We supply machines to glazing workshops that still carry jumbo sheets by hand and score them with a ruler. We want a CNC glass cutting table with its own sheet loader and breaking table, run by one operator.

1. Glass: float sheets up to 3660 x 2800 mm, 3 to 19 mm thick.
2. Loading: single sheets from open racks at the end of the line. They stand on the long edge, on sills 100 mm above the floor, and lean back 5 to 7 degrees. Packs are up to 400 mm deep. Rack to table in 90 s, with no lifting by hand.
3. Scoring: straight and curved lines anywhere on the sheet, at up to 150 m/min, true to 0.5 mm. The machine finds how the sheet lies.
4. Breaking: the scored sheet reaches the breaking place without being carried. The operator gets help in opening long scores in both directions, with hands free.
5. Working height: 800 to 950 mm.
6. Floor: 8.5 x 6.5 m, with the control desk and the loader reaching out. Mass up to 4500 kg.
7. Services: 380 V three-phase, 12 kW; compressed air at 6 to 8 bar.
8. Safety: a sheet must stay held if power or air fails. There must be a stop button at both working places, and the cutting head must halt within 0.6 m.
9. Surroundings: glass splinters, cutting oil, 5 to 40 °C.
10. Volume and cost: 60 a year, at a works cost of about 20,000 euros each. The maker is a steel fabricator. Its largest milling machine travels 640 x 440 mm, and there is no money for steel moulds or press dies.

The designer's answer:

**1. One 490 kg sheet sizes the machine**

The heaviest sheet weighs 3.66 x 2.80 x 0.019 m x 2500 kg/m³ = 487 kg, or 4.8 kN. It has to be gripped upright, laid down, slid along and lifted at a score. Scoring itself needs little force but much speed, so the handling parts are heavy and the cutting parts light.

**2. Loading within 8.5 m**

- A cutting deck 3330 long and a breaking deck 2850 long make 6180.
- A separate tilting table at least as long as the sheet's 2800 would make 8980, which is too long. An overhead lifter needs a crane and a second pair of hands.
- So three arms live inside the cutting table and rise through slots 220 wide. They stand on a trolley that travels 950 on rails in the base, 450 of it outward for the deepest pack.
- Twelve 150 mm cups at 85 kPa pull 12 x 0.0177 m² x 85 kPa = 18 kN. At a friction of 0.55 they hold 9.9 kN, twice the sheet.
- Each arm has its own 10 l vacuum tank behind a check valve, and each cup shuts itself if it meets no glass.

**3. Swinging the arms with one motor**

Three separate drives would need synchronising and cost more. A 100 x 100 x 8 torque tube ties the arms, and two cranks and pull rods turn the outer ones.

- The sheet's middle lies about 1.06 m from the pivot, giving 5.1 kN m. Arms and cup bars, about 300 kg by estimate, bring this to some 6.5 kN m.
- Over the last 10 degrees above the deck the crank turns 1.3 to 1.45 times as fast as the arms, so it needs at most about 4.8 kN m.
- Through 11 and 25 teeth the gearbox needs 4.8 x 11/25 = 2.1 kN m. The 2.2 kW brake gearmotor gives 2.9.
- The chain pulls 4.8 kN m / 0.152 m = 31.6 kN. A duplex 24B chain breaks at 280 kN. The gearbox's maker must still be asked whether its shaft bears this pull.
- Each arm is two S355 cheeks of 8 x 120. The middle one also holds the drive that pushes the cups out. At its lower link's 80 mm hole the sheet bends it with 1.6 kN x 0.79 m + 4.8 kN x 0.13 m = 1.9 kN m; on 27,000 mm³ that is 70 MPa, a fifth of S355's yield; a weld of fatigue class 50 stands it 700,000 times.

Parallel links of 210 push the cups out, lift the sheet off its sill and later lower it onto the felt. Sheet and cup bars ask 5.2 kN x 0.21 m = 1.1 kN m. A 10 kN screw actuator on a 150 mm lever gives 1.34 at the ends of its swing.

With the loader out, each front rail block carries about 8 kN. It is rated at 17.8.

**4. A light bridge, driven at both ends**

With a drive on one side only, 0.05 mm of give over blocks 230 apart would become 0.8 mm at the other rail, 3860 away. That exceeds the 0.5 mm allowed. So each end has its own servo, pinion and rack.

- The beam is a 240 x 120 x 4 tube lying flat, stiffest in the direction in which it accelerates.
- Bridge and head weigh about 220 kg by estimate. Halting from 3 m/s within 0.6 m asks 220 x 3² / (2 x 0.6) = 1.65 kN. The two servos peak at 2.28 kN.
- Each servo gives 2.4 N m x 5 / 0.03 m, about 380 N after losses. At 5000 rpm the 60 mm pinion runs at 188 m/min.
- The carriage, about 23 kg, has the same servo and 1140 N at peak.

**5. Steering and pressing the wheel**

Curves need a steered wheel. A 100 W servo turns a hollow spindle through a 2:1 belt, and cutting oil runs down the bore. The wheel trails by 2 mm, so even 50 N of side force asks only 0.1 N m; the drive gives 0.6.

A 25 mm air cylinder at 6 bar presses with 295 N less its 50 N return spring, about 245 N. Its spring lifts the wheel if air or power fails. A screw axis would have to measure force to follow an uneven sheet; air simply gives way. A laser sensor finds the sheet's edges.

**6. From scoring to breaking**

- The hollow deck frame is also the duct for an air cushion. The sheet needs only 4.8 kN / 10.2 m² = 470 Pa.
- Three belts move it. They lie 1 below the felt during scoring and rise 5 for the transfer. With its whole weight on the belts, the sheet asks 4.8 x 0.25 = 1.2 kN; the 80 N m gearmotor gives 1.7.
- Four beech bars, two each way, rise 15 under the score when a pedal is pressed. Each has two 80 mm cylinders, giving 5.4 kN after seal losses. Sheet and bar ask 5.0.

**7. Straight rails without a large mill**

Hired gantry milling would cost time and money on every frame. Instead, bright flat bars are welded on as seats. The weldment is stress-relieved, and the seats are ground and drilled in one set-up. Each servo slides 1.6 in its seat to set the pinion's backlash. The deck frame bolts to its legs through 13 mm holes with M8 screws, which takes up 2.5 each way.

**How it is made at 60 a year**

- Frames: S235 hollow sections, sawn, drilled in jigs, welded and painted.
- Brackets, links and cheeks: laser-cut plate. Hood, guards and console: folded sheet.
- Carriage and head plates: 6061 aluminium, small enough for the mill.
- Bridge end covers: vacuum-formed ABS, which needs no steel mould.
- Deck: routed 18 mm plywood under 4 mm felt, with beech trims.
- Bought: rails, racks, servos, gearmotors, actuators, cylinders, pumps, cups, chains and controls.

**Cables and hoses**

Three drag chains of one bought link, bend radius 125, serve the bridge, carriage and loader. Hoses and leads for the arms hang in a slack loop beside the pivot. Four conduits join the console to plugs on the base.

**Order of assembly**

1. Weld, grind and paint the base; fit feet, pumps, tanks and trolley rails.
2. Build the loader on its trolley and lower it onto the rail blocks.
3. Bolt on the deck frame; fit guards, belts, boards and felt.
4. Fit rails, racks, bridge, carriage and head.
5. Butt on the breaking table, place the console, connect it and test the stops.

For service, the end covers come off with four screws each, and the chain guard lifts out through an arm's slot. The wheel holder is held by one set screw and fits only one way round.

**Check against the brief**

1. Glass: size met with the present buffers; whether the stronger ones leave enough travel must still be checked. Between the limit switches the wheel covers 2898 x 3698, so a full sheet must lie within 19 of the middle across the line. The loader can't shift it sideways, so the buyer must be asked for side stops on the racks. Scoring 19 mm glass is to be tested.
2. Loading: 450 of outward travel and 100 degrees of swing meet the racks. The moves add up to about 50 s; to be tested with glass.
3. Scoring: speed met, 180 m/min. Accuracy and the finding of the sheet's edges to be tested.
4. Breaking: transfer met, but the belts' lifted run ends 130 short of the joint, so the operator draws the last stretch over on the air cushion. The bars' lift isn't shown yet; see below.
5. Height: met, 880.
6. Floor: met without the fence, about 7.5 x 5.5 m; with it, still open. Mass: met, about 3850 kg by estimate.
7. Services: met. 11.9 kW of shaft power is installed, and the 2.2 kW swing motor stands still while the bridge runs. With both blowers and the vacuum pump it draws 5 + 2 x 4.7 + 2.7 = 17.1 A, at most 11.3 kW.
8. Safety: stop buttons on desk and breaking table, met. Halt from 3 m/s in about 0.45 m by calculation, to be tested; the distance after a power cut, on dynamic and spring brakes alone, is still to be calculated. Vacuum holding time to be tested. Stopping a runaway bridge and keeping people out from in front of the rack: both missed; see the two hazards below.
9. Surroundings: wipers and covers are fitted; to be tested. The heat inside the console at 40 °C is still to be calculated.
10. Cost: not costed; the parts and the grinding of seats up to 3.9 m long must be priced before release. One swing motor, ground seats, stock tube and a formed cover serve it.

**A trade-off I accept, two open points, and two hazards I don't accept**

- The bars' margin is 8 % at 6 bar; below about 5.5 bar they stall under the heaviest sheet. This rests on an assumed seal loss, so the lift must be measured; if it falls short, the cylinders need a bore of 100.
- The two 150 J buffers at each end stop the bridge only from about 1.6 m/s; above that, the drives must brake first. Since a failed drive can run up to 188 m/min, or 3.13 m/s, they must be exchanged before release for ones that together absorb 220 x 3.13² / 2 = 1080 J plus the drives' push; their length and stroke, which take from the 98 to spare along the line, and the plates that hold them have to be worked out. The carriage's rubber buffers of 20 x 10, which would meet 23 x 3.13² / 2 = 113 J, must be exchanged too; longer ones take from the 38 to spare across the line.
- The torque tube lets the middle cups lag by 2 to 3 mm. Their sprung stems take this up.
- Thin glass is unsupported over the arm slots while it is scored. This must be tried with 3 mm glass; if it fails, the slots need supports.
- The area in front of the rack has no fence. Before release the machine must get one, with an interlocked gate that halts the loader with the sheet held; its cost and its place within the 8.5 x 6.5 m have to be worked out. Neither change is in the model yet: it still has the 150 J and the rubber buffers, and no fence or gate.

design.py (build123d, millimetres) builds the pieces and their assembly, and ends with product, the parts list, where each made piece names the folder of its shop programs. Its other words: bodies: what moves as one, the first standing still; joins: how the copies of a body hold; joints: a tree, each at 0 in the pose drawn; stops: copies that meet at the end of a range; loops: pins that close a linkage; couples: gears, screws, belts and cables; followers: pushed along until they touch; cables: drawn only; order: each copy with the way it comes from, and how far; show: about six seconds of the product at work; bends: pressed aside as the other moves; carries: the load of its use; yearly: how many are made in a year; spec: the ratings, loads, sizes and flows of such a product; drives: what moves each axis; tools: tool points with their payload. Part 1 of 7:

FILE: design.py
"""CNC glass cutting table with loading arms, transfer belts, breaking table and operator's console.

X runs from the breaking table to the loading end, Y along the bridge, Z up. The tables meet at x = 0.
Tube sections are (width, height, wall), bar sections (width, height) or (width, height, edge radius).
Screws and set screws go in with medium threadlocker. Cut edges are broken before coating.
"""

import math
from contextlib import contextmanager

from build123d import *


# ---------------------------------------------------------------- Directions and patterns

UP, DOWN, FORE, AFT, FAR, NEAR = (0, 0, 1), (0, 0, -1), (1, 0, 0), (-1, 0, 0), (0, 1, 0), (0, -1, 0)
SIDES = (-1, 1)


def sin(degrees):
    return math.sin(math.radians(degrees))


def cos(degrees):
    return math.cos(math.radians(degrees))


def tan(degrees):
    return math.tan(math.radians(degrees))


def polar(radius, degrees):
    return radius * cos(degrees), radius * sin(degrees)


def both(half, centre=0):
    return centre - half, centre + half


def span(ends):
    return ends[1] - ends[0]


def middle(ends):
    return (ends[0] + ends[1]) / 2


def row(count, pitch, centre=0):
    return [centre + pitch * (k - (count - 1) / 2) for k in range(count)]


def grid(xs, ys, z=0):
    return [(x, y, z) for x in xs for y in ys]


def shifted(points, dx=0, dy=0, z=0):
    return [(p[0] + dx, p[1] + dy, z) for p in points]


def facing(point, way):
    """A place whose Z points that way."""
    return Plane(point, x_dir=FAR if abs(way[0]) > 0.5 else FORE, z_dir=way).location


def beside(points, distance, closed=False):
    """The line that runs parallel to these points, on their left."""
    corners = [Vector(p) for p in points]
    normals = [Vector(a.Y - b.Y, b.X - a.X).normalized() for a, b in zip(corners, corners[1:] + corners[:closed])]
    before, after = (normals[-1:] + normals[:-1], normals) if closed else (normals[:1] + normals, normals + normals[-1:])
    return [tuple(p + (m + n) * (distance / (1 + m.dot(n))))[:2] for p, m, n in zip(corners, before, after)]


# ---------------------------------------------------------------- Sizes: common

CLEAR = {3: 3.4, 4: 4.5, 5: 5.5, 6: 6.6, 8: 9, 10: 11, 12: 13.5, 16: 17.5, 20: 21}
COUNTERSINK = {3: 6.72, 4: 8.96}  # ISO 10642
DECK_THREAD = 4  # no larger than the tube walls that it is tapped into
DECK_Z, DECK_Y = 880, 1900
FELT_T, BOARD_T = 4, 18
TRIM = (40, 22, 3)
FELT_Y = DECK_Y - TRIM[0]
JOIST = (40, 80, 4)
BOARD_Z = DECK_Z - FELT_T - BOARD_T
JOIST_Z = BOARD_Z - JOIST[1]
AIR_HOLE, AIR_PORT, AIR_INLET = 3.5, 25, 50  # the hollow frame is the air cushion's duct
SPIGOT, CUFF_GRIP = (60, 3, 40), 22  # diameter, wall, length
LEG = (120, 120, 8)
BASE_Z, FOOT_PLATE_T, CAP_T = 170, 20, 3
SERVICE_PLATE = (300, 640, 10)
PUMP_Y, VALVE_Y, BLOWER_OUTLET = -130, 200, (0, -250, 95)
FRAME_EARTH, EARTH_WIRE_AT = (-105, 70), (26.5, 0, 3.35)
LOCK_WASHER = (6.4, 11, 0.7)  # under each earth screw, drawn pressed flat and without its teeth
PUMP_HOLES, VALVE_HOLES, UNIT_FOOT = grid(both(100), both(90)), grid(both(90), [0]), 8
VACUUM_PLATE_L, VACUUM_PUMP_Y, RESERVOIR_YS = 900, -325, row(3, 200, 135)  # one tank for each arm
RESERVOIR_HOLES, RESERVOIR_BLOCK, RESERVOIR_PORT_Z = grid(both(118), [0]), (100, 55), 30  # each stands on its valve block
LEAD_IN, SLIP, BEARING_PRESS, BUSH_PRESS, WELD_PLAY, KEY_PLAY, STUD_L = 0.5, 0.04, 0.01, 0.06, 0.3, 0.3, 8
CORNER_GAP = 0.2  # on each flange, where two meet at the corner of a folded sheet
PLUG_D, PLUG_L = 20, 16  # keyed round plugs on motors and pumps
# Seats are flat bar. Each weldment is stress-relieved and straightened; then all its seats are finished, drilled and tapped in one set-up.
SEAT_T, SEAT_STOCK = 9.5, 0.5  # slideway-ground: the shop has no gantry mill, and its mill travels only 640 x 440

# Profile rail: width, height, hole pitch, screw, counterbore and its depth. Block: length, width, height, holes.
RAIL, BLOCK = (20, 17.5, 120, 5, 9.5, 8.5), (77.5, 44, 30, 36, 32)  # size 20; every second rail hole
MINI_RAIL, MINI_BLOCK = (15, 10, 40, 3, 6, 4.5), (42, 32, 16, 20, 25)  # miniature size 15
BLOCK_HOLES = grid(row(2, BLOCK[3]), row(2, BLOCK[4]))
MODULE, PINION_TEETH = 2, 30
PINION_R, TOOTH_PITCH = MODULE * PINION_TEETH / 2, MODULE * math.pi
RACK_BACK, RACK_H, RACK_HOLE_Y, RACK_SINK, RACK_HOLE_PITCH = 22, 20, -12.5, 11, 240
SERVO_FLANGE, SERVO_PILOT, SERVO_SHAFT, SERVO_REACH = 80, 70, 19, 44
SERVO_FLANGE_T, SERVO_L, SERVO_PLUG_Z, PINION_SCREW_Z = 10, 245, 170, -16
MESH_TAKE_UP = 1.6  # each servo slides this far in its seat, to set the pinion's backlash
SERVO_HOLES = [(*polar(45, a), 0) for a in row(4, 90)]
GROMMET_D, GROMMET_WALL = 32, 3
KEY_SIZE = {19: (6, 2.5), 20: (6, 2.5), 60: (18, 4)}  # DIN 6885: width, and height above the shaft

# ---------------------------------------------------------------- Sizes: breaking table, about its own centre

BREAK_L = 2850
BREAK_LEG_X, BREAK_LEG_Y = 985, 1250
STRETCHER, STRETCHER_Z = (60, 120, 3), 180
STRETCHER_OUT = (LEG[0] - STRETCHER[0]) / 2
BEARER, BEARER_L, BEARER_INLET_Y = (120, 80, 5), 3540, -540
BEARER_Z = JOIST_Z - BEARER[1]
BAR, BAR_EDGE, BAR_SLOT, BAR_STROKE = (36, 21), 6, 40, 15  # a raised bar stays 6 deep in its slot, so nothing gets under it
BAR_Z = DECK_Z - BAR[1]
LONG_BAR_X, SHORT_BAR_Y = 495, 780
END_FIELD, MID_FIELD = (LONG_BAR_X + BAR_SLOT / 2, BREAK_L / 2 - TRIM[0]), both(LONG_BAR_X - BAR_SLOT / 2)
SIDE_LANE, MID_LANE = (SHORT_BAR_Y + BAR_SLOT / 2, FELT_Y), both(SHORT_BAR_Y - BAR_SLOT / 2)
FIELD_XS = row(3, middle(END_FIELD))
SIDE_JOISTS, MID_JOISTS = row(3, 410), row(4, 440)  # in a field
BREAK_JOIST_YS = [s * middle(SIDE_LANE) + y for s in SIDES for y in SIDE_JOISTS] + MID_JOISTS
FIELD_AIR, FIELD_SCREWS = row(4, 220), both(400)
SIDE_TRIM_SCREWS, END_TRIM_SCREWS = row(5, 660), row(6, 700)
LONG_CARRIER, LONG_CARRIER_L, LONG_CARRIER_Z = (40, 60, 3), 3300, 685
SHORT_CARRIER, SHORT_CARRIER_L = (40, 40, 3), 2560
LONG_POST_YS, SHORT_POST_XS, BAR_POST_D = (-1620, -1100, -500, 0, 500, 1100, 1620), both(300), 20
# Compact cylinder to ISO 21287: side, length, hole square, screw, bore, rod, stroke.
BAR_CYLINDER, TOOL_CYLINDER = (95.5, 69, 72, 8, 80, 20, BAR_STROKE), (40, 72, 26, 4, 25, 10, 40)
BAR_ROD_TOP, BAR_ROD_THREAD, PISTON_ZS = BAR_CYLINDER[1] + 16, 12, (12, 22)
SHORT_CARRIER_Z = BEARER_Z + BAR_ROD_TOP
CYLINDER_PLATE = ((-55, 110), both(55), 12)
SHORT_CYLINDER_X, LONG_CYLINDER_Y = 870, BREAK_LEG_Y + STRETCHER_OUT
SWITCH_BOX, SWITCH_BOX_Y, SWITCH_BOX_LUGS = (110, 170, 140), -1705, both(98)
BOX_STOP_AT = (0, SWITCH_BOX[1] / 2, -SWITCH_BOX[2] / 2)  # the second stop button
PEDALS = [((-2960, 690, 0), 100), ((-2955, -690, 0), 72)]

# ---------------------------------------------------------------- Sizes: cutting table

CUT_L, SLOT_X, SLOT_W = 3330, 1200, 220
ARM_YS, BELT_YS, BELT_GAP = (-1200, -160, 1200), row(3, 1040), 50
LEG_XS, LEG_Y = (800, 2720, 3200), 1540
GUARD_XS, GUARD_ZS, GUARD_LIP, GUARD_T, GUARD_SCREW_ZS = (760, 3240), (310, 635), 30, 2, both(100)
GUARD_SCREWS = [(x - middle(GUARD_XS), GUARD_T, z) for x in LEG_XS for z in GUARD_SCREW_ZS]
CROSS_BEAM, END_BEAM_X, MANIFOLD_INLET_Y = (80, 120, 8), 200, -1360
CROSS_Z = JOIST_Z - CROSS_BEAM[1]
SIDE_BEAM, SIDE_BEAM_XS, SIDE_BEAM_Y, SIDE_BEAM_Z = (120, 160, 8), (14, 3314), 1915, 594
SIDE_INNER, SIDE_TOP = SIDE_BEAM_Y - SIDE_BEAM[0] / 2, SIDE_BEAM_Z + SIDE_BEAM[1]
RIM, RIM_SCREW_Y, RIM_SCREWS = (30, 40, 4), 1874, row(6, 630)
RIM_BRACKET, RIM_BRACKET_XS = (100, 200, 8), (END_BEAM_X, *LEG_XS, 1750)
CROSS_Y = SIDE_INNER - RIM_BRACKET[2]
OUTRIGGER_YS = (1415, CROSS_Y)
TRACK_BEAM, TRACK_XS = (80, 120, 10), (LEG_XS[0] - 60, CUT_L)
TRACK_Y, TRACK_TOP = LEG_Y - (LEG[0] + TRACK_BEAM[0]) / 2, BASE_Z + TRACK_BEAM[1]
FLOOR_BEAM, FLOOR_BEAM_L, INNER_FEET = (120, 100, 10), 2 * TRACK_Y - TRACK_BEAM[0], both(600)
FLOOR_BEAM_X = 2700  # its posts stand between the crank shaft, run out, and the cross shaft, parked
FLOOR_TOP = BASE_Z + FLOOR_BEAM[1]
DECK_POST, HEADER = (60, 60, 4), (60, 80, 8)
HEAD_PLATE_T, HEAD_PLATE_EAR = 10, 24  # the deck frame is bolted onto legs and posts
HEAD_PLATE_HOLE, WIDE_WASHER = 13, (8.4, 23, 4)  # both frames are drilled after welding; the wide holes take up 2.5 each way
LEG_ZS = (BASE_Z, CROSS_Z - HEAD_PLATE_T)
HEADER_YS, DECK_POST_YS = ((-1080, -275), (-40, 1025)), ((-1000, -350), (60, 850))
JOIST_XS, JOIST_YS = (130, 3320), [s * y for s in SIDES for y in (300, 540, 780, 1440, 1750)]
FRONT, REAR = (0, SLOT_X), (SLOT_X, CUT_L)
DECK_AIR = row(4, 260, middle(FRONT)) + row(8, 260, middle(REAR))
DECK_SCREWS = row(2, 860, middle(FRONT)) + row(3, 1000, middle(REAR))
INNER_LANE, OUTER_LANE = (BELT_GAP / 2, BELT_YS[2] - BELT_GAP / 2), (BELT_YS[2] + BELT_GAP / 2, FELT_Y)
NARROW_LANE, EDGE_LANE = (SLOT_W / 2 - ARM_YS[1], INNER_LANE[1]), (ARM_YS[2] + SLOT_W / 2, FELT_Y)
CONNECTOR_BOX, CONNECTOR_Y, CONNECTOR_LUGS, CONNECTOR_SOCKETS = (120, 260, 180), -1210, both(145), row(5, -50)
SOCKET = (43, 90, 70)  # heavy-duty rectangular socket with its keyed plug
AIR_UNIT_Y, AIR_UNIT_LUGS, AIR_PORTS, AIR_PORT_DROP, AIR_PORT_OUT = -900, both(75), (50, -36, -50, -64), 30, 66  # the inlet, then three outlets

BELT, BELT_JOIST, BELT_JOIST_XS = (40, 3), (80, 80, 3), (JOIST_XS[0], 3220)
# The belts lie 1 under the felt while the sheet is scored. Four cylinders under each bed lift them 4 above it for the transfer.
BELT_BED, BED_TOP, BELT_LIFT, LIFT_XS = (45, 12), DECK_Z - 1 - BELT[1], 5, row(4, 820)
BED_Z = BED_TOP - BELT_BED[1]
LIFT_CYLINDER, LIFT_FLANGE, LIFT_HOLES = (46, 50, 40, 16), (80, 48, 4), grid(both(32), [0])  # body, its length, bore and rod
LIFT_PISTON_ZS, LIFT_PORT_XS, LIFT_PORT_Z = (-30, -20), both(6), -40
PULLEY_D, PULLEY_XS, PULLEY_W = 90, (70, 3280), 46
PULLEY_LAND, PULLEY_CROWN = 26, 0.3  # pulleys and idlers fall off beside this land, so that the belts track; the pulleys' land is knurled
PULLEY_Z = BED_TOP - PULLEY_D / 2
BELT_SHAFT_D, BELT_SHAFT_YS, SPROCKET_PIN_D = 20, (-1140, 1090), 6
SHELF, SHELF_XS = (30, 25), (15, 235)
FORK_XS, FORK_ZS, FORK_T = (-140, 25), (JOIST_Z - PULLEY_Z, 23), 6  # deep enough to cover the belt's nip
BELT_DRIVE_Y, BELT_MOTOR_FLANGE, BELT_MOTOR_HOLES, BELT_MOTOR_PLATE_T = 400, 110, grid(both(45), both(45)), 8
BELT_CHAIN_Y, BELT_CHAIN_TAKE_UP = BELT_DRIVE_Y + 14, 10  # the gearmotor slides in slots to set the chain
BELT_BEARING_YS = [y - 70 for y in BELT_YS] + row(2, 82, BELT_CHAIN_Y)  # beside each pulley, and on both sides of the sprocket
# Pillow block: bore, shaft height, foot length, width and thickness, bolt spacing, bolt, housing, inner ring, set screw.
MAIN_BEARING, BELT_BEARING = (60, 70, 241, 70, 25, 184, 16, 136, 76, 10), (20, 28, 100, 20, 9, 80, 8, 50, 32, 6)
# Roller chain to ISO 606: pitch, roller, inner width, plate height, plates' thickness, rows, links, teeth of both sprockets.
FLIP_CHAIN, BELT_CHAIN = (38.1, 25.4, 25.4, 33.4, 11.5, (-24.2, 24.2), 48, 11, 25), (9.525, 6.35, 5.7, 8.2, 2.25, (-5.1, 5.1), 42, 14, 14)
# The flip chain, a 24B-2, breaks at 280 kN: nine times its pull of 31.6 kN under the heaviest sheet.
# Sprocket hub: diameter, its ends from the middle of the chain, set screw, and the place of screw or pin.
SMALL_HUB, LARGE_HUB, BELT_HUB = (92, (-36, 78), 10, 60), (110, (-50, 78), 10, 60), (32, (-5, 23), 6, 16)

# ---------------------------------------------------------------- Sizes: bridge

BRIDGE_X = 290
X_RAIL_Y, X_RAIL_L, X_BLOCKS = 1928, 3290, both(115, 170)  # the blocks lead the beam, so that it runs back to the end of the table
X_SEAT, X_SEAT_Y, X_RACK_Y, X_RACK_TEETH = (60, SEAT_T), 1945, 1980, 162
X_RACK_X, X_SERVO_X = 1550, 40  # the middle of the racks, and the servo's place on the bridge
X_SEAT_TOP = SIDE_TOP + SEAT_T
SHOE_T, SHOE_TONGUE = 15, both(75, middle(X_BLOCKS))  # the tongue meets the buffers
SHOE_OUTLINE = [(-170, 1926), (15, 1926), (15, 1900), (SHOE_TONGUE[0], 1900), (SHOE_TONGUE[0], 1860), (SHOE_TONGUE[1], 1860), (SHOE_TONGUE[1], 1900),
                (325, 1900), (325, 1960), (170, 1960), (170, 2054), (-117, 2054), (-117, 1978), (-170, 1978)]
SHOE_Z = X_SEAT_TOP + BLOCK[2]
SHOE_TOP = SHOE_Z + SHOE_T
BUFFER_PLATE_T, BUFFER_EAR, X_BUFFER_AT = 12, (49, 12), (1869, SHOE_Z + SHOE_T / 2)
X_BUFFER, Y_BUFFER = (25, 110), (20, 10)  # hydraulic and rubber: diameter, length
X_BUFFER_STROKE, X_BUFFER_STUD = 25, 10  # rails and racks run on for this stroke
# From buffer to buffer the wheel covers x = 419 to 3349 and y = -1864 to 1864: a sheet of 2800 x 3660 on the deck, with 130 and 68 to spare.
X_RANGE = both(span(SIDE_BEAM_XS) / 2 - X_BUFFER[1] - span(SHOE_TONGUE) / 2, middle(SIDE_BEAM_XS) - middle(SHOE_TONGUE) - BRIDGE_X)
BEAM, BEAM_X, BEAM_Y, BEAM_Z = (240, 120, 4), 320, 1954, 935
BEAM_TOP, BEAM_FACE = BEAM_Z + BEAM[1], BEAM_X + BEAM[0] / 2
BEAM_BOLTS, BEAM_DOWELS, BEAM_PORT = grid(both(85), both(30)), grid(both(45), [0]), (-78, GROMMET_D)
END_PLATE_X, END_PLATE_TOP, END_PLATE_T = 165, 1116, 12
Y_SEAT, Y_RAIL_L, Y_BLOCKS = (25, SEAT_T), 3896, both(40)
TOP_RAIL_X, FACE_RAIL_Z, Y_RACK_X, Y_RACK_TEETH = 420, 985, 332, 203
Y_BUFFER_AT = (380, 1103)
DRAFT, COVER_WALL = 3, 3
END_COVER_Z, END_COVER_DEPTH, END_COVER_EDGE, END_COVER_CORNER = 900, 113, 30, 45
END_COVER_OUTLINE = [(190, 680), (236, 890), (184, 965), (184, 1135)]  # half width at each height
END_COVER_NOTCH, END_COVER_SCREWS = (792, 40), [(x, z) for x in both(105) for z in (850, 1040)]
DRAG_CHAIN, DRAG_PITCH, DRAG_TURN, DRAG_END_XS, DRAG_HOLES = (70, 35, 7), 67, 30, (-30, 10), grid([0], both(17))
DRAG_PIN_D, DRAG_PLAY, DRAG_SHOULDER, DRAG_BAR, DRAG_BAR_Z = 12, 0.2, 6.5, (24, 3), 12.5  # cross bars: width and thickness, and their distance from the pins' line
DRAG_RISE, DRAG_BENT = DRAG_PITCH / tan(DRAG_TURN / 2), 180 // DRAG_TURN
DRAG_LINKS = {"loader": (8, 5), "X": (3, 22), "Y": (4, 28)}  # as drawn: the links that lie in the tray, and those of the upper run
TRAY, Y_TRAY_X, Y_TRAY_SCREWS = (77, 25, 3), 260, row(5, 900, 100)
TRAY_FLOOR, DRAG_FLOOR, TRAY_HOLE = 5, 4, 6  # wide holes under washers take up the scatter of the long pitches
X_TRAY_XS, X_TRAY_Y, TRAY_ARM, TRAY_ARM_XS, TRAY_ARM_L = (1420, 3200), -1750, (40, 40, 4), (1750, 2950), 330
HANGER_X, HANGER_Y, HANGER_W, HANGER_T = -85, 1986, 60, 4
TRAY_ARM_HOLE = X_TRAY_Y + TRACK_Y + (TRACK_BEAM[0] + TRAY_ARM_L) / 2
X_TRAY_Z, X_ANCHOR = 280, BRIDGE_X + HANGER_X + span(DRAG_LINKS["X"]) * DRAG_PITCH
MAST_SCREWS = both(10)  # also those of the home switches and the hanger
HANGER_HOLES = grid(MAST_SCREWS, [HANGER_Y + 30])
X_HOME_XS, X_HOME_Y = (-22, 134), 1998  # each switch leaves the racks 16 before its buffer is met
RISER_X, RISER_Y = BRIDGE_X - 148, -1994  # where the cables climb into the near end cover
CLAMP_Z, CLAMP_H, CLAMP_HOLES, BRIDGE_EARTH = 824, 12, grid((0, 22), [14]), (-152, 930)

# ---------------------------------------------------------------- Sizes: carriage and scoring head

HEAD_Y, CARRIAGE_Y, SADDLE_Y, CARRIAGE_T = -1765, 90, 80, 16
Y_RANGE = both(BEAM_Y - Y_BUFFER[1] - SADDLE_Y, -HEAD_Y)
Y_SERVO_X, SADDLE_Z = Y_RACK_X + PINION_R, BEAM_TOP + SEAT_T + BLOCK[2]
SADDLE_XS = (309, BEAM_FACE + SEAT_T + BLOCK[2])
APRON_ZS, APRON_FACE, APRON_SCREWS = (945, 1290), SADDLE_XS[1] + CARRIAGE_T, row(3, 50)
CHEEK_T, CHEEK_Z, CHEEK_SCREW_ZS = 10, 965, (1040, 1140, 1200)
CHEEK_OUTLINE = [(0, 0), (235, 0), (290, 45), (290, 205), (255, 250), (0, 250)]
CHEEK_WINDOWS = [(57, 125, 66, 200), (175, 165, 30, 70), (240, 150, 24, 24)]
CHEEK_Y = CARRIAGE_Y - CHEEK_T
GUIDE_X, GUIDE_T, GUIDE_ZS, GUIDE_SCREW_ZS = 600, 12, (955, 1150), (990, 1120)
SLIDE_X, SLIDE_W, SLIDE_ZS, Z_BLOCKS = GUIDE_X + GUIDE_T + MINI_BLOCK[2], 60, (955, 1130), (1048, 1100)
BLOCK_SINK, SLIDE_SINK = (9.5, 5), (6.5, 5.5)
SLIDE_HOLES = [p for z in Z_BLOCKS for p in grid(row(2, MINI_BLOCK[4]), row(2, MINI_BLOCK[3], z - SLIDE_ZS[0]))]
Z_RAIL_L, SHELF_SCREWS, CYLINDER_SHELF_T = 190, both(32), 10
TOOL_ROD_TOP = TOOL_CYLINDER[1] + CYLINDER_SHELF_T + GUIDE_ZS[1] - SLIDE_ZS[1]
TOOL_X, TOOL_Z, WHEEL, WHEEL_TRAIL = 680, 920, (5.6, 1.08, 1.42), 2
HOUSING_X, HOUSING_YS, HOUSING_H = TOOL_X - SLIDE_X - GUIDE_T, (-30, 76), 50
HOUSING_SCREWS, BEARING_CAP_SCREWS = [(y, z) for y in both(20) for z in (12, 38)], grid([0], both(21))
SPINDLE_BEARING, BEARING_GAP = (12, 28, 8), 30  # 6001
SEAT_DEPTH, SEAT_LIP = 2 * SPINDLE_BEARING[2] + BEARING_GAP, 24
SPINDLE_NOSE, SPINDLE_L, HOLDER_SHANK, OIL_BORE = (16, 23), 73, (8, 14), 6
SPINDLE_RELIEF, PULLEY_SEAT, SPACER_BORE = 11.8, 11.98, 12.1  # only the two bearing seats are tight
SPINDLE_FLAT, MOTOR_FLAT, HOLDER_FLAT, FLAT_L = 5.6, 3.5, 3.2, 9  # each set screw bears on a flat this far from the axis
HOLDER_KEY = (3, 3.5)  # width and depth of the notch in the nose; the holder's lug enters it, so the wheel goes in one way only
WHEEL_DROP = TOOL_Z + WHEEL[0] / 2 - SLIDE_ZS[0] + SPINDLE_NOSE[1]
STEER_BELT_Z, STEER_SCREW_Z = HOUSING_H + 9, 10
STEER_Y, STEER_PULLEYS, STEER_HUBS = 51.6, (37.4, 18.3), (24, 20)  # a 195-3M belt on pulleys of 40 and 20 teeth
STEER_POSTS, STEER_POST_L, STEER_PLATE_T = grid(both(31), both(16)), 30, 5
STEER_HOLES = [(*polar(23, a), 0) for a in (45, 225)]
SENSOR_AT, SENSOR_PITCH = (250, 60), 30
SENSOR_HOLES = grid([SENSOR_AT[0]], row(2, SENSOR_PITCH, SENSOR_AT[1]))
VALVE_Z, HEAD_VALVE_HOLES = 1050, grid(both(45), [0])
PCB, PCB_Z, PCB_HOLES, PCB_POST_L = (90, 60, 1.6), 1190, grid(both(40), both(25)), 10
PCB_PLUGS = {"controller": (-17, 24), "home sensor": (11, 24), "limit sensor": (26, 24), "regulator": (-22, -24), "tool valve": (4, -24),
             "oil valve": (26, -24), "edge sensor": (-37, 0), "no-glass switch": (37, 0)}
TANK_AT, TANK_HOLES = (345, -62), grid(both(27), [0])
MAST_Y, MAST_W, MAST_T = -25, 40, 4
MAST_TOP_Y, CABLE_DROP_Y = -70, -120  # the mast leans, so that the chain's bend stops short of the far end plate
Y_ANCHOR = HEAD_Y + MAST_TOP_Y + span(DRAG_LINKS["Y"]) * DRAG_PITCH
MAST_H = BEAM_TOP + TRAY_FLOOR + DRAG_RISE - SADDLE_Z - CARRIAGE_T / 2
HOOD_X, HOOD_Z, HOOD_WIDTH, HOOD_T = 180, 1160, 210, 1.5
HOOD_OUTLINE = [(510, 100), (415, 195), (280, 265), (60, 265), (0, 205), (0, 0)]  # the creases, from the nose to the rear rim
HOOD_BULGE, HOOD_BEVEL, HOOD_SKIRT, HOOD_NOTCH_X, FINGER_HOLE = 25, 45, 55, 330, (100, 120, 32)
HOOD_SLOT, HOOD_SLOT_X = (76, 200), Y_TRAY_X - HOOD_X  # for the drag chain, on the far side
HOOD_SCREWS = grid(both(50, 220), [15])  # in the skirts
SKIRT_Y = HOOD_WIDTH / 2 - 2 * HOOD_T * (1 - cos(HOOD_BEVEL))
YOKE_L, YOKE_W, YOKE_T, YOKE_SCREWS, YOKE_Z = 145, 30, 5, both(60), HOOD_Z + HOOD_SCREWS[0][1]
HOME_SWITCH_T, Y_HOME_YS = 8, both(64)  # each switch leaves the racks 15 before its buffer is met

# ---------------------------------------------------------------- Sizes: loader

TRAVEL_RANGE, TROLLEY_BLOCK_XS, TRACK_RAIL_L = (-500, 450), (1420, 2830), 1050  # the cups empty a pack 450 deep
TRACK_SEAT, BLOCK_PAD_T = (40, SEAT_T), 16 - SEAT_STOCK
TROLLEY_Z = TRACK_TOP + SEAT_T + BLOCK[2] + BLOCK_PAD_T
TROLLEY_SIDE, TROLLEY_XS, TROLLEY_Y = (80, 160, 8), (1340, 3590), 1360
TROLLEY_TIE, TIE_XS = (120, 80, 6), (1400, 1780)
STRINGER, STRINGER_XS, STRINGER_Y = (80, 80, 8), (TROLLEY_XS[0], 2300), 960
LOADER_TRAY_XS, LOADER_TRAY_Y, LOADER_TRAY_SCREWS = (980, 2450), -900, (1010, 2420)
LOADER_ANCHOR = TIE_XS[1] + span(DRAG_LINKS["loader"]) * DRAG_PITCH
BEARING_PAD, BEARING_PAD_L, THRUST_STOP_L = (70, 25), 300, 25
PAD_Z = TROLLEY_Z + TROLLEY_SIDE[1]
PIVOT_X, PIVOT_Z, CRANK_X = 3440, PAD_Z + BEARING_PAD[1] + MAIN_BEARING[1], 2150
FLIP_ANGLE, FLIP_LIMITS = 50, (0, 100)
# The crank is shorter than the lever and nears its dead centre as the arms lie down: 6500 N m at the arms ask 4800 N m of it.
LEVER_R, CRANK_R, CRANK_T, CRANK_HUB = 300, 250, 8, (100, 126)
LEVER_PIN = polar(LEVER_R, 270 - middle(FLIP_LIMITS))
ROD_L, ROD_T = 1310, 20
SHAFT_D, CRANK_TUBE, CRANK_TUBE_YS = MAIN_BEARING[0], (76, 10), (-1080, 900)
STUB_SOCKET, STUB_PIN = 100, (12, 75)  # the ground stubs sit in reamed sockets, and a pin clocks each one's keys before it is welded
JOURNAL_D = SHAFT_D - 0.02
DRIVE_STUB_YS, CAM_STUB_YS = (CRANK_TUBE_YS[1] - STUB_SOCKET, 1405), (-CRANK_TUBE_YS[0] - STUB_SOCKET, 1550)
SPROCKET_Y, KEY, KEY_ANGLES = 1056, (18, 11, 125), both(90)  # two keys in each hub
KEY_FLOOR, DRIVE_KEY_YS = SHAFT_D / 2 + KEY_SIZE[SHAFT_D][1] - KEY[1], (SPROCKET_Y + middle(LARGE_HUB[1]), ARM_YS[2])
GEARBOX_FOOT, GEARBOX_BED_T, CHAIN_TAKE_UP = 25, 15, 16
CHOCK, CHOCK_HOLES, TROLLEY_EARTH_Y = (216, 70, 10), grid(both(92), [58]), -260
GEARBOX_Y, GEARBOX_H, GEARBOX_SHAFT, GEARBOX_HOLES = 1205, 185, 60, grid(both(95), both(88))
CHAIN_GUARD_XS, CHAIN_GUARD_Y, CHAIN_GUARD_H, CHAIN_GUARD_T, CHAIN_GUARD_HOLES = (1495, 2330), 1108, 340, 6, grid(both(35), [34])
CAM_YS, CAM_R, CAM_LIFT, CAM_NOSE_R, CAM_T = row(4, 36, -1480), 45, 25, 35, 12
CAM_FLIPS = (FLIP_LIMITS[1], 90, 8, FLIP_LIMITS[0])  # where the arms stop, slow down, slow down and stop
CAM_LEADS = (37, 37, -24, -24)  # each switch trips on the flank, this many degrees before the lobe points down
SWITCH_X, SWITCH_Z, SWITCH_HOLES, SWITCH_ARM, ROLLER_R = CRANK_X - 55, 494, grid((-55, -25), [0]), 15, 9
SWITCH_H, SWITCH_SWING = 30, 30
ACTUATOR_H, ACTUATOR_XS, ACTUATOR_NUT_X, ACTUATOR_HOLES, LUG_T = 36, (-580, 520), 15, grid(both(35), both(50)), 10
ACTUATOR_PLUGS, EXTENSION_PLUGS = grid(both(20, ACTUATOR_XS[0] + 60), [-32], ACTUATOR_H), grid([470], both(13), -60)
GEARBOX_PLUGS = [(-240, -140, GEARBOX_H + z) for z in both(15)]
LUG_X = TIE_XS[1] + TROLLEY_TIE[0] / 2
TORQUE_TUBE, TORQUE_TUBE_Y, TUBE_PLUG_T, TRUNNION_L = (100, 100, 8), 1280, 20, 125
ARM_GAP, ARM_T, ARM_DEPTH, ARM_L, ARM_ROOT = 100, 8, 120, 1130, 90
ARM_W = ARM_GAP + 2 * ARM_T
ARM_BACK_XS, ARM_BACK_T, ARM_WINDOW, ARM_PORT = (110, 1070), 6, (790, 1030, 50), (85, 48)
LINK_XS, LINK_L, LINK_R, LINK_T, LINK_ANGLE, LINK_LIMITS = (170, 920), 210, 28, 12, 62, (35, 88)
TAIL_PIN, ACTUATOR_PIN = polar(150, -90 - middle(LINK_LIMITS)), (1000, -150)
PIN_D, AXLE_D, AXLE_BODY, BOSS_D, HUB_L, END_PLAY = 30, 20, 25, 50, 36, 0.2
MAIN_BUSH, LINK_BUSH = (PIN_D, 38, 30, 46, 4), (AXLE_D, 25, 14, 30, 2)  # bore, outside, length, flange and its thickness
# The cross shaft twists a quarter of a degree under a third of the heaviest sheet, so the outer cups lag by less than 1.
# Only the middle arm holds it endwise: the links have 2 of float each way on the outer arms, whose places are those of a weldment.
CROSS_D, CROSS_BOSS_D, CROSS_PLAY, LINK_ROOT_R, ARM_FLOAT = 60, 80, 0.1, 46, 2
CROSS_BUSH = (CROSS_D, 68, 40, 76, MAIN_BUSH[4])
LINK_Y = ARM_W / 2 + MAIN_BUSH[4] + END_PLAY
LINK_OUT = LINK_Y + LINK_T
AXLE_SHOULDER = LINK_Y - LINK_BUSH[4] - END_PLAY
HUB_YS = [y + s * (LINK_OUT + HUB_L / 2) for y in ARM_YS for s in SIDES]
PIN_HEAD, PIN_END, CROSS_PIN_D = (38, 5), 6, 16
PIN_NECK = (PIN_D + 0.06, 7)  # pressed into the first cheek, so that only the bushes wear
ROD_BOSS_L = ARM_GAP - 2 * (MAIN_BUSH[4] + END_PLAY)
CIRCLIP = {20: (19, 1.2, 4, 2.6, 4, 3.6), 30: (28.6, 1.5, 5, 3.5, 4, 4.2)}  # DIN 471: groove, thickness, lug, back, lug width, gap
CROSS_SHAFT_Y = ARM_YS[2] + LINK_OUT + HUB_L
# The twelve cups pull 18 kN at -0.85 bar; with rubber on dry glass at 0.55 they hold the heaviest sheet upright twice over.
CUP_BAR, CUP_BAR_XS, CUP_XS, CUP_D, CUP_H = (60, 60, 4), (-270, 1090), row(4, 415, 410), 150, 85
FEELER_X, FEELER_HOLES, STEM_TAIL, STEM_PORT, STEM_SOCKET = 860, grid((-52, -24), [0]), 36, 25, (8, 6)
FEELER, FEELER_CASE, VACUUM_SWITCH_L = (8, 15, 40), 55, 30  # the plunger's diameter, its reach past the cups' lips and its stroke
TAIL_PORT, NIPPLE_L, UNION_L = (9.73, 6), 5, 12  # G1/8 to ISO 228 in each stem's tail, for the feed, a plug or the vacuum switch

# ---------------------------------------------------------------- Sizes: console, from the middle of its back

CONSOLE_X, CONSOLE_Y, SHEET, TOP_SHEET, CLINCH_HOLE = 160, -2745, 2, 4, 5.4
CONSOLE_SIDE = [(535, 200), (625, 410), (625, 858)]  # half width at each height
CONSOLE_FLOOR, CONSOLE_HALF, CONSOLE_TOP = CONSOLE_SIDE[0][1], *CONSOLE_SIDE[2]
CONSOLE_DEPTH, NOSE, NOSE_Z = 400, (540, 425), 420
WALL_FLANGE = 15  # front and back are folded pans, whose flanges lap floor, sides and top
PLINTH, PLINTH_XS, PLINTH_Y, CONSOLE_FOOT_Y, CONSOLE_PAD = (50, 100, 3), (35, 445), 520, 460, (40, 15)
CONSOLE_FOOT_H = 120
CONDUIT_D, MAINS_D, GLAND_HOLE = 34, 14, 40
CONDUIT_YS, MAINS_Y, SPARE_YS = [-275, *row(3, 65, 405)], -340, (-470, -405)
PAN_Z = CONSOLE_FLOOR - PLINTH[1] + 5  # a pan shuts the plinth, and with it the cabinet, from below
DOOR, DOOR_Z, DOOR_GAP = (432, 570), 535, 4
DOOR_OPENING = (2 * DOOR[0] + 3 * DOOR_GAP, DOOR[1] + 2 * DOOR_GAP)
DOOR_RETURN, REBATE_LIP, REBATE_FOOT = 18, 14, 20  # the doors are folded pans; they lie flush, and shut on a rebate above and below
DOOR_STRIP = ((-14, 20), both(250))  # it lies behind the locked door
DOOR_YS = row(2, DOOR[0] + DOOR_GAP)
# Concealed hinges: an arc reaches round the jamb from a pivot behind it, and its spoke meets the jamb when the door is open
HINGE_AT, HINGE_ZS, HINGE_ARC, HINGE_SPOKE, HINGE_W, HINGE_T = (10, 462), both(190), (40, 44), 80, 20, 2.5
HINGE_WALL_STUDS, HINGE_DOOR_STUDS, CLINCH_STUD = both(26), (-72, -56), (4, 10)
WALL_STUDS = grid(both(HINGE_AT[1]), [z + dz for z in HINGE_ZS for dz in HINGE_WALL_STUDS])
DOOR_STUDS = {side: grid([side * (HINGE_AT[1] + y - DOOR_YS[1]) for y in HINGE_DOOR_STUDS], HINGE_ZS) for side in SIDES}
JAMB = (HINGE_AT[0] - SHEET, HINGE_AT[1] - DOOR_OPENING[0] / 2)
DOOR_SWING = HINGE_SPOKE + math.degrees(math.atan2(*JAMB) - math.asin(span(HINGE_ARC) / 2 / math.hypot(*JAMB)))
HANDLE_AT, HANDLE_HOLES = (170, -10), grid([0], both(32))
BOLT_D, BOLT_CATCH, BOLT_THROW, SILL_DROP = 8, 10, 14, DOOR_OPENING[1] / 2 - REBATE_LIP - HANDLE_AT[1]  # the bolt drops behind the lower rebate
BOLT_DEPTH, LOCK_L = DOOR_RETURN + BOLT_D / 2, SILL_DROP - 3
VENT, VENT_AT, VENT_SCREWS, MAIN_SWITCH_AT, BUTTON_HOLE = (170, 200), (45, 620), grid(both(75), both(90)), (155, 785), 22.5
FAN = (120, 38)  # side and depth; it sits on the back of the far vent
MAIN_SWITCH, MAIN_SWITCH_HOLES, SWITCH_RING, SWITCH_SPINDLE = (58, 50), grid(both(18), both(18)), (66, 4), (6, 18)  # body, ring and spindle: width and length
POST, POST_X, POST_L, POST_LEAN = (50, 140, 3), 355, 580, 15
POST_FOOT, POST_FOOT_SCREWS = ((-50, 140), both(112), 6), grid((-35, 125), both(95))
SCREEN_PLATE, SCREEN_Z = ((-105, 405), both(62), 6), 518
MAIN_SCREEN, MAIN_SCREEN_Y, MAIN_SCREEN_HOLES = (490, 290, 45), 15, grid(both(100), both(50))  # VESA 200 x 100
PANEL_SCREEN, PANEL_SCREEN_Y, PANEL_SCREEN_HOLES = (250, 230, 70), 450, grid((-105, -65), both(50))
SCREEN_SCREWS = [(x + MAIN_SCREEN_Y, z) for x, z, _ in MAIN_SCREEN_HOLES] + [(x + PANEL_SCREEN_Y, z) for x, z, _ in PANEL_SCREEN_HOLES]
DESK_Z, DESK_Y, DESK_END_T, RIB_PORT = 165, 439, 8, (29, -27, 20)
POST_PORTS, POST_CABLE_HOLE = (DESK_Z - 33, 345), 40
POST_COVER, POST_COVER_Z, POST_COVER_SCREWS, POST_HAND_HOLE = (124, 490), 305, grid(both(52), row(3, 230)), 50
DESK_SECTION = [(0, 0), (70 * tan(POST_LEAN), -70), (130, -70), (250, -6), (250, 0)]
DESK_SCREWS = (30, 170)
TERMINALS, TERMINALS_X, TERMINALS_Y, TERMINAL_SCREWS = (50, 780, 55), 350, 70, grid([0], both(402))
BREAKER, BREAKER_AT, BREAKER_SCREWS, CONSOLE_EARTH = (86, 72, 70), (325, -385), grid(both(51), [0]), (290, 150)
BREAKER_IN, BREAKER_OUT = (-BREAKER[0] / 2 - 10, 16, BREAKER[2] / 2), (10, BREAKER[1] / 2 + 10, BREAKER[2] / 2)
FLOOR_NUTS = shifted(TERMINAL_SCREWS, TERMINALS_X, TERMINALS_Y) + shifted(BREAKER_SCREWS, *BREAKER_AT)
PANEL, PANEL_Z, PANEL_FOOT, PANEL_RISE, PANEL_STUD = (800, 530, 3), 570, 35, 25, (6, 16)  # the mounting plate, on the front wall
PANEL_STUDS, PANEL_HOLE, UNIT_LUG = grid(both(370), both(253)), 8, 20
# The units on it: width, height and depth, and their places as seen from the doors. The upper row's leads pass between the lower units
UNIT_XS, UNIT_ROWS = row(8, 90), (-110, 110)
PANEL_UNITS = {"Servo drive": ((50, 170, 170), grid(UNIT_XS[:3], UNIT_ROWS[:1])), "Steering drive": ((40, 170, 150), grid(UNIT_XS[3:4], UNIT_ROWS[:1])),
               "Power supply": ((63, 125, 113), grid(UNIT_XS[4:5], UNIT_ROWS[:1])), "Actuator inverter": ((68, 128, 130), grid(UNIT_XS[5:7], UNIT_ROWS[:1])),
               "Flip inverter": ((72, 142, 143), grid(UNIT_XS[7:], UNIT_ROWS[:1])), "Motion controller": ((280, 130, 70), grid([180], UNIT_ROWS[1:])),
               "Branch breakers": ((90, 85, 75), grid([-90], UNIT_ROWS[1:])), "Motor starter": ((45, 165, 95), grid(row(3, 90, -270), UNIT_ROWS[1:]))}
GREEN_BUTTON, BLUE_BUTTONS, DESK_STOP, KEYBOARD_AT = (55, -205, 0), grid([80], row(3, 48, -305)), (150, -375, 0), (130, 190)


# ---------------------------------------------------------------- Features, used inside a BuildPart

def block(xs, ys, zs, mode=Mode.ADD):
    with Locations((middle(xs), middle(ys), middle(zs))):
        Box(abs(span(xs)), abs(span(ys)), abs(span(zs)), mode=mode)


def bosses(points, d, height, way=UP):
    with Locations(*[facing(p, way) for p in points]):
        Cylinder(d / 2, height, align=(Align.CENTER, Align.CENTER, Align.MIN))


def holes(points, d, depth, way=UP):
    """Holes from a face that looks that way."""
    with Locations(*[facing(p, way) for p in points]):
        Cylinder(d / 2, depth, align=(Align.CENTER, Align.CENTER, Align.MAX), mode=Mode.SUBTRACT)


def slots(points, width, travel, thickness, angle=0):
    """Through a plate that lies on z = 0."""
    with BuildSketch() as outline:
        with Locations(*points):
            SlotCenterToCenter(travel, width, rotation=angle)
    extrude(outline.sketch, amount=thickness, mode=Mode.SUBTRACT)


def countersunk(points, thread=DECK_THREAD):
    with Locations(*points):
        CounterSinkHole(CLEAR[thread] / 2, COUNTERSINK[thread] / 2, counter_sink_angle=90)


def servo_seat(thickness, angle):
    """A slot for a servo's pilot that runs at this angle toward the rack, and the flange's tapped holes."""
    slots([(0, 0)], SERVO_PILOT, MESH_TAKE_UP, thickness, angle)
    with BuildSketch(Plane.XY.offset(thickness)) as mouth:
        SlotCenterToCenter(MESH_TAKE_UP, SERVO_PILOT + 2 * LEAD_IN, rotation=angle)
    extrude(mouth.sketch, amount=-LEAD_IN, taper=45, mode=Mode.SUBTRACT)
    holes(shifted(SERVO_HOLES, z=thickness), 5, thickness)


def tube(section, length):
    """Rectangular hollow section along X, its underside on z = 0."""
    width, height, wall = section
    with BuildSketch(Plane.YZ) as ring:
        with Locations((0, height / 2)):
            RectangleRounded(width, height, 1.5 * wall)
            RectangleRounded(width - 2 * wall, height - 2 * wall, wall / 2, mode=Mode.SUBTRACT)
    extrude(ring.sketch, amount=length / 2, both=True)


def bar(section, length):
    """Solid bar along X, its underside on z = 0; a third size rounds its edges."""
    with BuildSketch(Plane.YZ) as end:
        Rectangle(*section[:2], align=(Align.CENTER, Align.MIN))
        if section[2:]:
            fillet(end.vertices(), section[2])
    extrude(end.sketch, amount=length / 2, both=True)


def mitre_ends(length):
    """45 degree cuts that cross the centre line this far apart; the long side is -Y."""
    for side in SIDES:
        split(bisect_by=Plane((side * length / 2, 0, 0), z_dir=(-side, -1, 0)))


def plate(xs, ys, thickness, corner=0, z=0):
    with BuildSketch(Plane.XY.offset(z)) as blank:
        with Locations((middle(xs), middle(ys))):
            Rectangle(span(xs), span(ys))
        if corner:
            fillet(blank.vertices(), corner)
    extrude(blank.sketch, amount=thickness)


def shaped_plate(outline, thickness, corner=0):
    with BuildSketch() as blank:
        Polygon(*outline, align=None)
        if corner:
            fillet(blank.vertices(), corner)
    extrude(blank.sketch, amount=thickness, dir=UP)


def folded(line, thickness, length):
    """Sheet along X, bent at a radius of 1.5 thicknesses. The metal lies left of the (y, z) line."""
    other = beside(line, thickness)
    with BuildSketch(Plane.YZ) as section:
        Polygon(*line, *other[::-1], align=None)
        for a, b, c, across in zip(line, line[1:], line[2:], other[1:]):
            turns_left = (Vector(b) - Vector(a)).cross(Vector(c) - Vector(b)).Z > 0
            for corner, outside in ((b, turns_left), (across, not turns_left)):
                fillet(section.vertices().sort_by_distance(corner)[0], (1.5 + outside) * thickness)
    extrude(section.sketch, amount=length / 2, both=True)


def flange(root, xs, thickness, angle, leg):
    """A bend of one thickness's radius about root's X, and the flat leg beyond it. Gives the leg's frame."""
    centre = Pos(0, 0, 2 * thickness if angle > 0 else -thickness)
    with BuildSketch(Plane(root * Rot(90, 0, 0))) as edge:
        with Locations((middle(xs), thickness / 2)):
            Rectangle(span(xs), thickness)
    revolve(edge.sketch, Axis((root * centre).position, Plane(root).x_dir * angle), abs(angle))
    onward = root * centre * Rot(angle, 0, 0) * centre.inverse()
    with BuildSketch(Plane(onward)) as flat:
        Polygon(*leg, align=None)
    extrude(flat.sketch, amount=thickness, dir=Plane(onward).z_dir)
    return onward


def pan(outline, thickness, height, angle=90, plain=0):
    """A sheet on z = 0 with its edges folded up, but for the last plain ones. Gives the frame and the ends of each flange's rim."""
    corners = [Vector(p) for p in beside(outline, 2 * thickness * tan(angle / 2), closed=True)]
    edges = [b - a for a, b in zip(corners, corners[1:] + corners[:1])]
    count, width = len(edges) - plain, (height - thickness * (2 - cos(angle))) / sin(angle)
    mitred = range(1, count) if plain else range(count + 1)
    shaped_plate(corners, thickness)
    holes([corners[k] for k in range(count) if k in mitred], 2 * thickness, thickness, DOWN)  # corner reliefs

    def overhang(k, along):
        turn, out = edges[k - 1].get_angle(edges[k % len(edges)]), thickness * sin(angle) + along * cos(angle)
        return out * tan(turn / 2) - CORNER_GAP if k in mitred else along * cos(angle) * tan(turn - 90)

    rims = []
    for k, edge in enumerate(edges[:count]):
        root, tip = ((-overhang(k + 1, along), edge.length + overhang(k, along)) for along in (0, width))
        bend = thickness * (k + 1 in mitred), edge.length - thickness * (k in mitred)
        leg = flange(Plane(corners[k] + edge, -edge, UP).location, bend, thickness, angle, [(root[0], 0), (root[1], 0), (tip[1], width), (tip[0], width)])
        rims.append((leg * Pos(0, width), tip))
    return rims


def turned(profile):
    """A body of revolution about Z, from (diameter, z) points."""
    with BuildSketch(Plane.XZ) as half:
        Polygon(*[(d / 2, z) for d, z in profile], align=None)
    revolve(half.sketch, Axis.Z)


def sleeve(outside, bore, length, edge=0.5, z=0):
    top = z + length
    turned([(bore + 2 * edge, z), (outside - 2 * edge, z), (outside, z + edge), (outside, top - edge),
            (outside - 2 * edge, top), (bore + 2 * edge, top), (bore, top - edge), (bore, z + edge)])


def hexagon(flats, zs, mode=Mode.ADD):
    with BuildSketch(Plane.XY.offset(zs[0])) as section:
        RegularPolygon(flats / 2, 6, major_radius=False)
    extrude(section.sketch, amount=span(zs), mode=mode)


def lever(a, radius_a, b, radius_b):
    """In a sketch: two round ends and their tangents."""
    a, b = Vector(a), Vector(b)
    turn = math.degrees(math.acos((radius_a - radius_b) / (b - a).length))
    way = (b - a).normalized()
    left, right = way.rotate(Axis.Z, turn), way.rotate(Axis.Z, -turn)
    with BuildLine() as rim:
        Line(a + right * radius_a, b + right * radius_b)
        ThreePointArc(b + right * radius_b, b + way * radius_b, b + left * radius_b)
        Line(b + left * radius_b, a + left * radius_a)
        ThreePointArc(a + left * radius_a, a - way * radius_a, a + right * radius_a)
    return Face(rim.wire())


def stations(length, pitch):
    """Evenly spaced holes along a rail or rack."""
    return row(int((length - 20) // pitch) + 1, pitch)


def rack_holes(teeth):
    """The holes of three racks laid end to end."""
    length = teeth * TOOTH_PITCH
    return [centre + x for centre in row(3, length) for x in stations(length, RACK_HOLE_PITCH)]


def inside(values, ends):
    """Those values that lie between the ends, measured from the middle."""
    return [v - middle(ends) for v in values if ends[0] < v < ends[1]]


def plain_tube(section, length):
    with BuildPart() as part:
        tube(section, length)
    return part.part


def other_hand(piece):
    with BuildPart() as part:
        add(piece)
        mirror(about=Plane.XZ, mode=Mode.REPLACE)
    return part.part


def round_tube(d, wall, length):
    with BuildPart() as part:
        bosses([(0, 0, 0)], d, length, FORE)
        holes([(0, 0, 0)], d - 2 * wall, length, AFT)
    return part.part


def tube_cap(section):
    with BuildPart() as cap:
        plate(both(section[0] / 2), both(section[1] / 2), CAP_T, 1.5 * section[2])
    return cap.part


def screwed_strip(section, length, screws, y=0, thread=DECK_THREAD):
    with BuildPart() as strip:
        bar(section, length)
        countersunk(grid(screws, [y], section[1]), thread)
    return strip.part


def tapped_seat(section, length, points):
    with BuildPart() as seat:
        bar(section, length)
        holes(shifted(points, z=SEAT_T), RAIL[3], SEAT_T)
    return seat.part


def deck_board(xs, ys, air, screws, joists):
    with BuildPart() as board:
        plate(both(span(xs) / 2), both(span(ys) / 2), BOARD_T)
        holes(grid(air, joists, BOARD_T), AIR_HOLE, BOARD_T)
        countersunk(grid(screws, joists, BOARD_T))
    return board.part


# ---------------------------------------------------------------- Pieces of both frames

def make_foot_plate():
    with BuildPart() as foot:
        plate(both(LEG[0] / 2), both(LEG[1] / 2), FOOT_PLATE_T, 6)
        Hole(20 / 2)
    return foot.part


def make_air_spigot():
    return round_tube(*SPIGOT)


def make_service_plate():
    width, length, thickness = SERVICE_PLATE
    with BuildPart() as base:
        plate(both(width / 2), both(length / 2), thickness, 15)
        holes(shifted(PUMP_HOLES, 0, PUMP_Y, thickness), 8, thickness)
        holes(shifted(VALVE_HOLES, 0, VALVE_Y, thickness) + [(*FRAME_EARTH, thickness)], 6, thickness)
    return base.part


def make_vacuum_plate():
    width, _, thickness = SERVICE_PLATE
    with BuildPart() as base:
        plate(both(width / 2), both(VACUUM_PLATE_L / 2), thickness, 15)
        holes(shifted(PUMP_HOLES, 0, VACUUM_PUMP_Y, thickness), 8, thickness)
        for y in RESERVOIR_YS:
            holes(shifted(RESERVOIR_HOLES, 0, y, thickness), 6, thickness)
    return base.part

# ---------------------------------------------------------------- Breaking table

def make_breaking_leg():
    return plain_tube(LEG, BEARER_Z - BASE_Z)


def make_side_stretcher():
    return plain_tube(STRETCHER, 2 * BREAK_LEG_X - LEG[0])


def make_end_stretcher():
    return plain_tube(STRETCHER, 2 * BREAK_LEG_Y - LEG[0])


def make_bearer():
    with BuildPart() as bearer:
        tube(BEARER, BEARER_L)
        holes(grid(BREAK_JOIST_YS, [0], BEARER[1]), AIR_PORT, BEARER[2])
    return bearer.part


def make_inlet_bearer():
    with BuildPart() as bearer:
        add(make_bearer())
        holes([(BEARER_INLET_Y, 0, 0)], AIR_INLET, BEARER[2], DOWN)
    return bearer.part


def make_bearer_cap():
    return tube_cap(BEARER)


def make_breaking_joist():
    with BuildPart() as joist:
        tube(JOIST, BREAK_L - 2 * JOIST[0])
        holes(grid([c + x for c in FIELD_XS for x in FIELD_AIR], [0], JOIST[1]), AIR_HOLE, JOIST[2])
        holes(grid([c + x for c in FIELD_XS for x in FIELD_SCREWS], [0], JOIST[1]), DECK_THREAD, JOIST[2])
        holes(grid(both(BREAK_LEG_X), [0]), AIR_PORT, JOIST[2], DOWN)
    return joist.part


def make_side_rim():
    with BuildPart() as rim:
        tube(JOIST, BREAK_L + JOIST[0])
        mitre_ends(BREAK_L - JOIST[0])
        holes(grid(SIDE_TRIM_SCREWS, [0], JOIST[1]), DECK_THREAD, JOIST[2])
    return rim.part


def make_end_rim():
    with BuildPart() as rim:
        tube(JOIST, 2 * DECK_Y + JOIST[0])
        mitre_ends(2 * DECK_Y - JOIST[0])
        holes(grid(END_TRIM_SCREWS, [0], JOIST[1]), DECK_THREAD, JOIST[2])
        holes(grid([y - SWITCH_BOX_Y for y in SWITCH_BOX_LUGS], [0]), 4, JOIST[2], DOWN)
    return rim.part


def make_cylinder_plate():
    with BuildPart() as base:
        plate(*CYLINDER_PLATE, 6)
        holes(shifted(cylinder_holes(BAR_CYLINDER), z=CYLINDER_PLATE[2]), BAR_CYLINDER[3], CYLINDER_PLATE[2])
    return base.part


def carrier(section, length, rods):
    with BuildPart() as part:
        tube(section, length)
        holes(grid(rods, [0]), CLEAR[BAR_ROD_THREAD], section[2], DOWN)
        holes(grid(rods, [0], section[1]), 22, section[2])  # access to the piston rods' screws
    return part.part


def make_long_carrier():
    return carrier(LONG_CARRIER, LONG_CARRIER_L, both(LONG_CYLINDER_Y))


def make_short_carrier():
    return carrier(SHORT_CARRIER, SHORT_CARRIER_L, both(SHORT_CYLINDER_X))


def bar_post(length):
    with BuildPart() as post:
        bosses([(0, 0, 0)], BAR_POST_D, length, FORE)
        holes([(length, 0, 0)], DECK_THREAD, 15, FORE)
    return post.part


def make_long_post():
    return bar_post(BAR_Z - LONG_CARRIER_Z - LONG_CARRIER[1])


def make_short_post():
    return bar_post(BAR_Z - SHORT_CARRIER_Z - SHORT_CARRIER[1])


def breaking_bar(length, screws):
    with BuildPart() as strip:
        bar(BAR, length)
        fillet(strip.edges().filter_by(Axis.X).group_by(Axis.Z)[-1], BAR_EDGE)
        countersunk(grid(screws, [0], BAR[1]))
    return strip.part


def make_long_bar():
    return breaking_bar(2 * FELT_Y - BAR_SLOT + BAR[0], LONG_POST_YS)


def make_end_bar():
    return breaking_bar(span(END_FIELD) - BAR_SLOT + BAR[0], SHORT_POST_XS)


def make_middle_bar():
    return breaking_bar(span(MID_FIELD) - BAR_SLOT + BAR[0], SHORT_POST_XS)


def make_side_trim():
    return screwed_strip(TRIM, BREAK_L, SIDE_TRIM_SCREWS)


def make_end_trim():
    return screwed_strip(TRIM, 2 * FELT_Y, END_TRIM_SCREWS)


def make_corner_board():
    return deck_board(END_FIELD, SIDE_LANE, FIELD_AIR, FIELD_SCREWS, SIDE_JOISTS)


def make_side_board():
    return deck_board(MID_FIELD, SIDE_LANE, FIELD_AIR, FIELD_SCREWS, SIDE_JOISTS)


def make_end_board():
    return deck_board(END_FIELD, MID_LANE, FIELD_AIR, FIELD_SCREWS, MID_JOISTS)


def make_centre_board():
    return deck_board(MID_FIELD, MID_LANE, FIELD_AIR, FIELD_SCREWS, MID_JOISTS)


def field_felt(xs, ys, joists):
    with BuildPart() as felt:
        plate(both(span(xs) / 2), both(span(ys) / 2), FELT_T)
        holes(grid(FIELD_AIR, joists, FELT_T), AIR_HOLE, FELT_T)
    return felt.part


def make_corner_felt():
    return field_felt(END_FIELD, SIDE_LANE, SIDE_JOISTS)


def make_side_felt():
    return field_felt(MID_FIELD, SIDE_LANE, SIDE_JOISTS)


def make_end_felt():
    return field_felt(END_FIELD, MID_LANE, MID_JOISTS)


def make_centre_felt():
    return field_felt(MID_FIELD, MID_LANE, MID_JOISTS)


# ---------------------------------------------------------------- Cutting table: frame

def make_cutting_leg():
    with BuildPart() as leg:
        tube(LEG, span(LEG_ZS))
        holes(grid([middle(GUARD_ZS) - middle(LEG_ZS) + z for z in GUARD_SCREW_ZS], [LEG[0] / 2], LEG[1] / 2), 6, LEG[2], FAR)
    return leg.part


def make_side_guard():
    """Keeps hands from the trolley, its cams, cranks and chain. Y points outward."""
    low, high = both(span(GUARD_ZS) / 2)
    with BuildPart() as guard:
        folded([(GUARD_LIP, high), (0, high), (0, low), (GUARD_LIP, low)], GUARD_T, span(GUARD_XS))
        holes(GUARD_SCREWS, CLEAR[6], GUARD_T, FAR)
    return guard.part


def head_bolts(section, centres=(0,)):
    return [y for centre in centres for y in both(section[0] / 2 + HEAD_PLATE_EAR, centre)]


def head_plate(section):
    with BuildPart() as head:
        plate(both(section[0] / 2), both(section[0] / 2 + HEAD_PLATE_EAR + 16), HEAD_PLATE_T, 6)
        holes(grid([0], head_bolts(section), HEAD_PLATE_T), HEAD_PLATE_HOLE, HEAD_PLATE_T)
    return head.part


def make_leg_head():
    return head_plate(LEG)


def make_post_head():
    return head_plate(DECK_POST)


def make_track_beam():
    return plain_tube(TRACK_BEAM, span(TRACK_XS))


def make_service_beam():
    with BuildPart() as beam:
        tube(FLOOR_BEAM, FLOOR_BEAM_L)
        holes([(y, x, FLOOR_BEAM[1]) for x, y, _ in ACTUATOR_HOLES], 8, FLOOR_BEAM[2])
        for centre, lugs in ((CONNECTOR_Y, CONNECTOR_LUGS), (AIR_UNIT_Y, AIR_UNIT_LUGS)):
            holes(grid([centre + y for y in lugs], [FLOOR_BEAM[0] / 2], FLOOR_BEAM[1] / 2), 6, FLOOR_BEAM[2], FAR)
    return beam.part


def make_floor_beam():
    with BuildPart() as beam:
        tube(FLOOR_BEAM, FLOOR_BEAM_L)
        holes(grid(INNER_FEET, [0]), 24, FLOOR_BEAM[2], DOWN)
    return beam.part


def make_end_beam():
    return plain_tube(CROSS_BEAM, 2 * CROSS_Y)


def make_manifold_beam():
    with BuildPart() as beam:
        tube(CROSS_BEAM, 2 * CROSS_Y)
        holes(grid(JOIST_YS, [0], CROSS_BEAM[1]), AIR_PORT, CROSS_BEAM[2])
        holes(grid(head_bolts(LEG, both(LEG_Y)), [0]), 8, CROSS_BEAM[2], DOWN)
        holes([(MANIFOLD_INLET_Y, 0, 0)], AIR_INLET, CROSS_BEAM[2], DOWN)
    return beam.part


def bolted_beam(section, ys, support, centres):
    with BuildPart() as beam:
        tube(section, span(ys))
        holes(grid(head_bolts(support, inside(centres, ys)), [0]), 8, section[2], DOWN)
    return beam.part
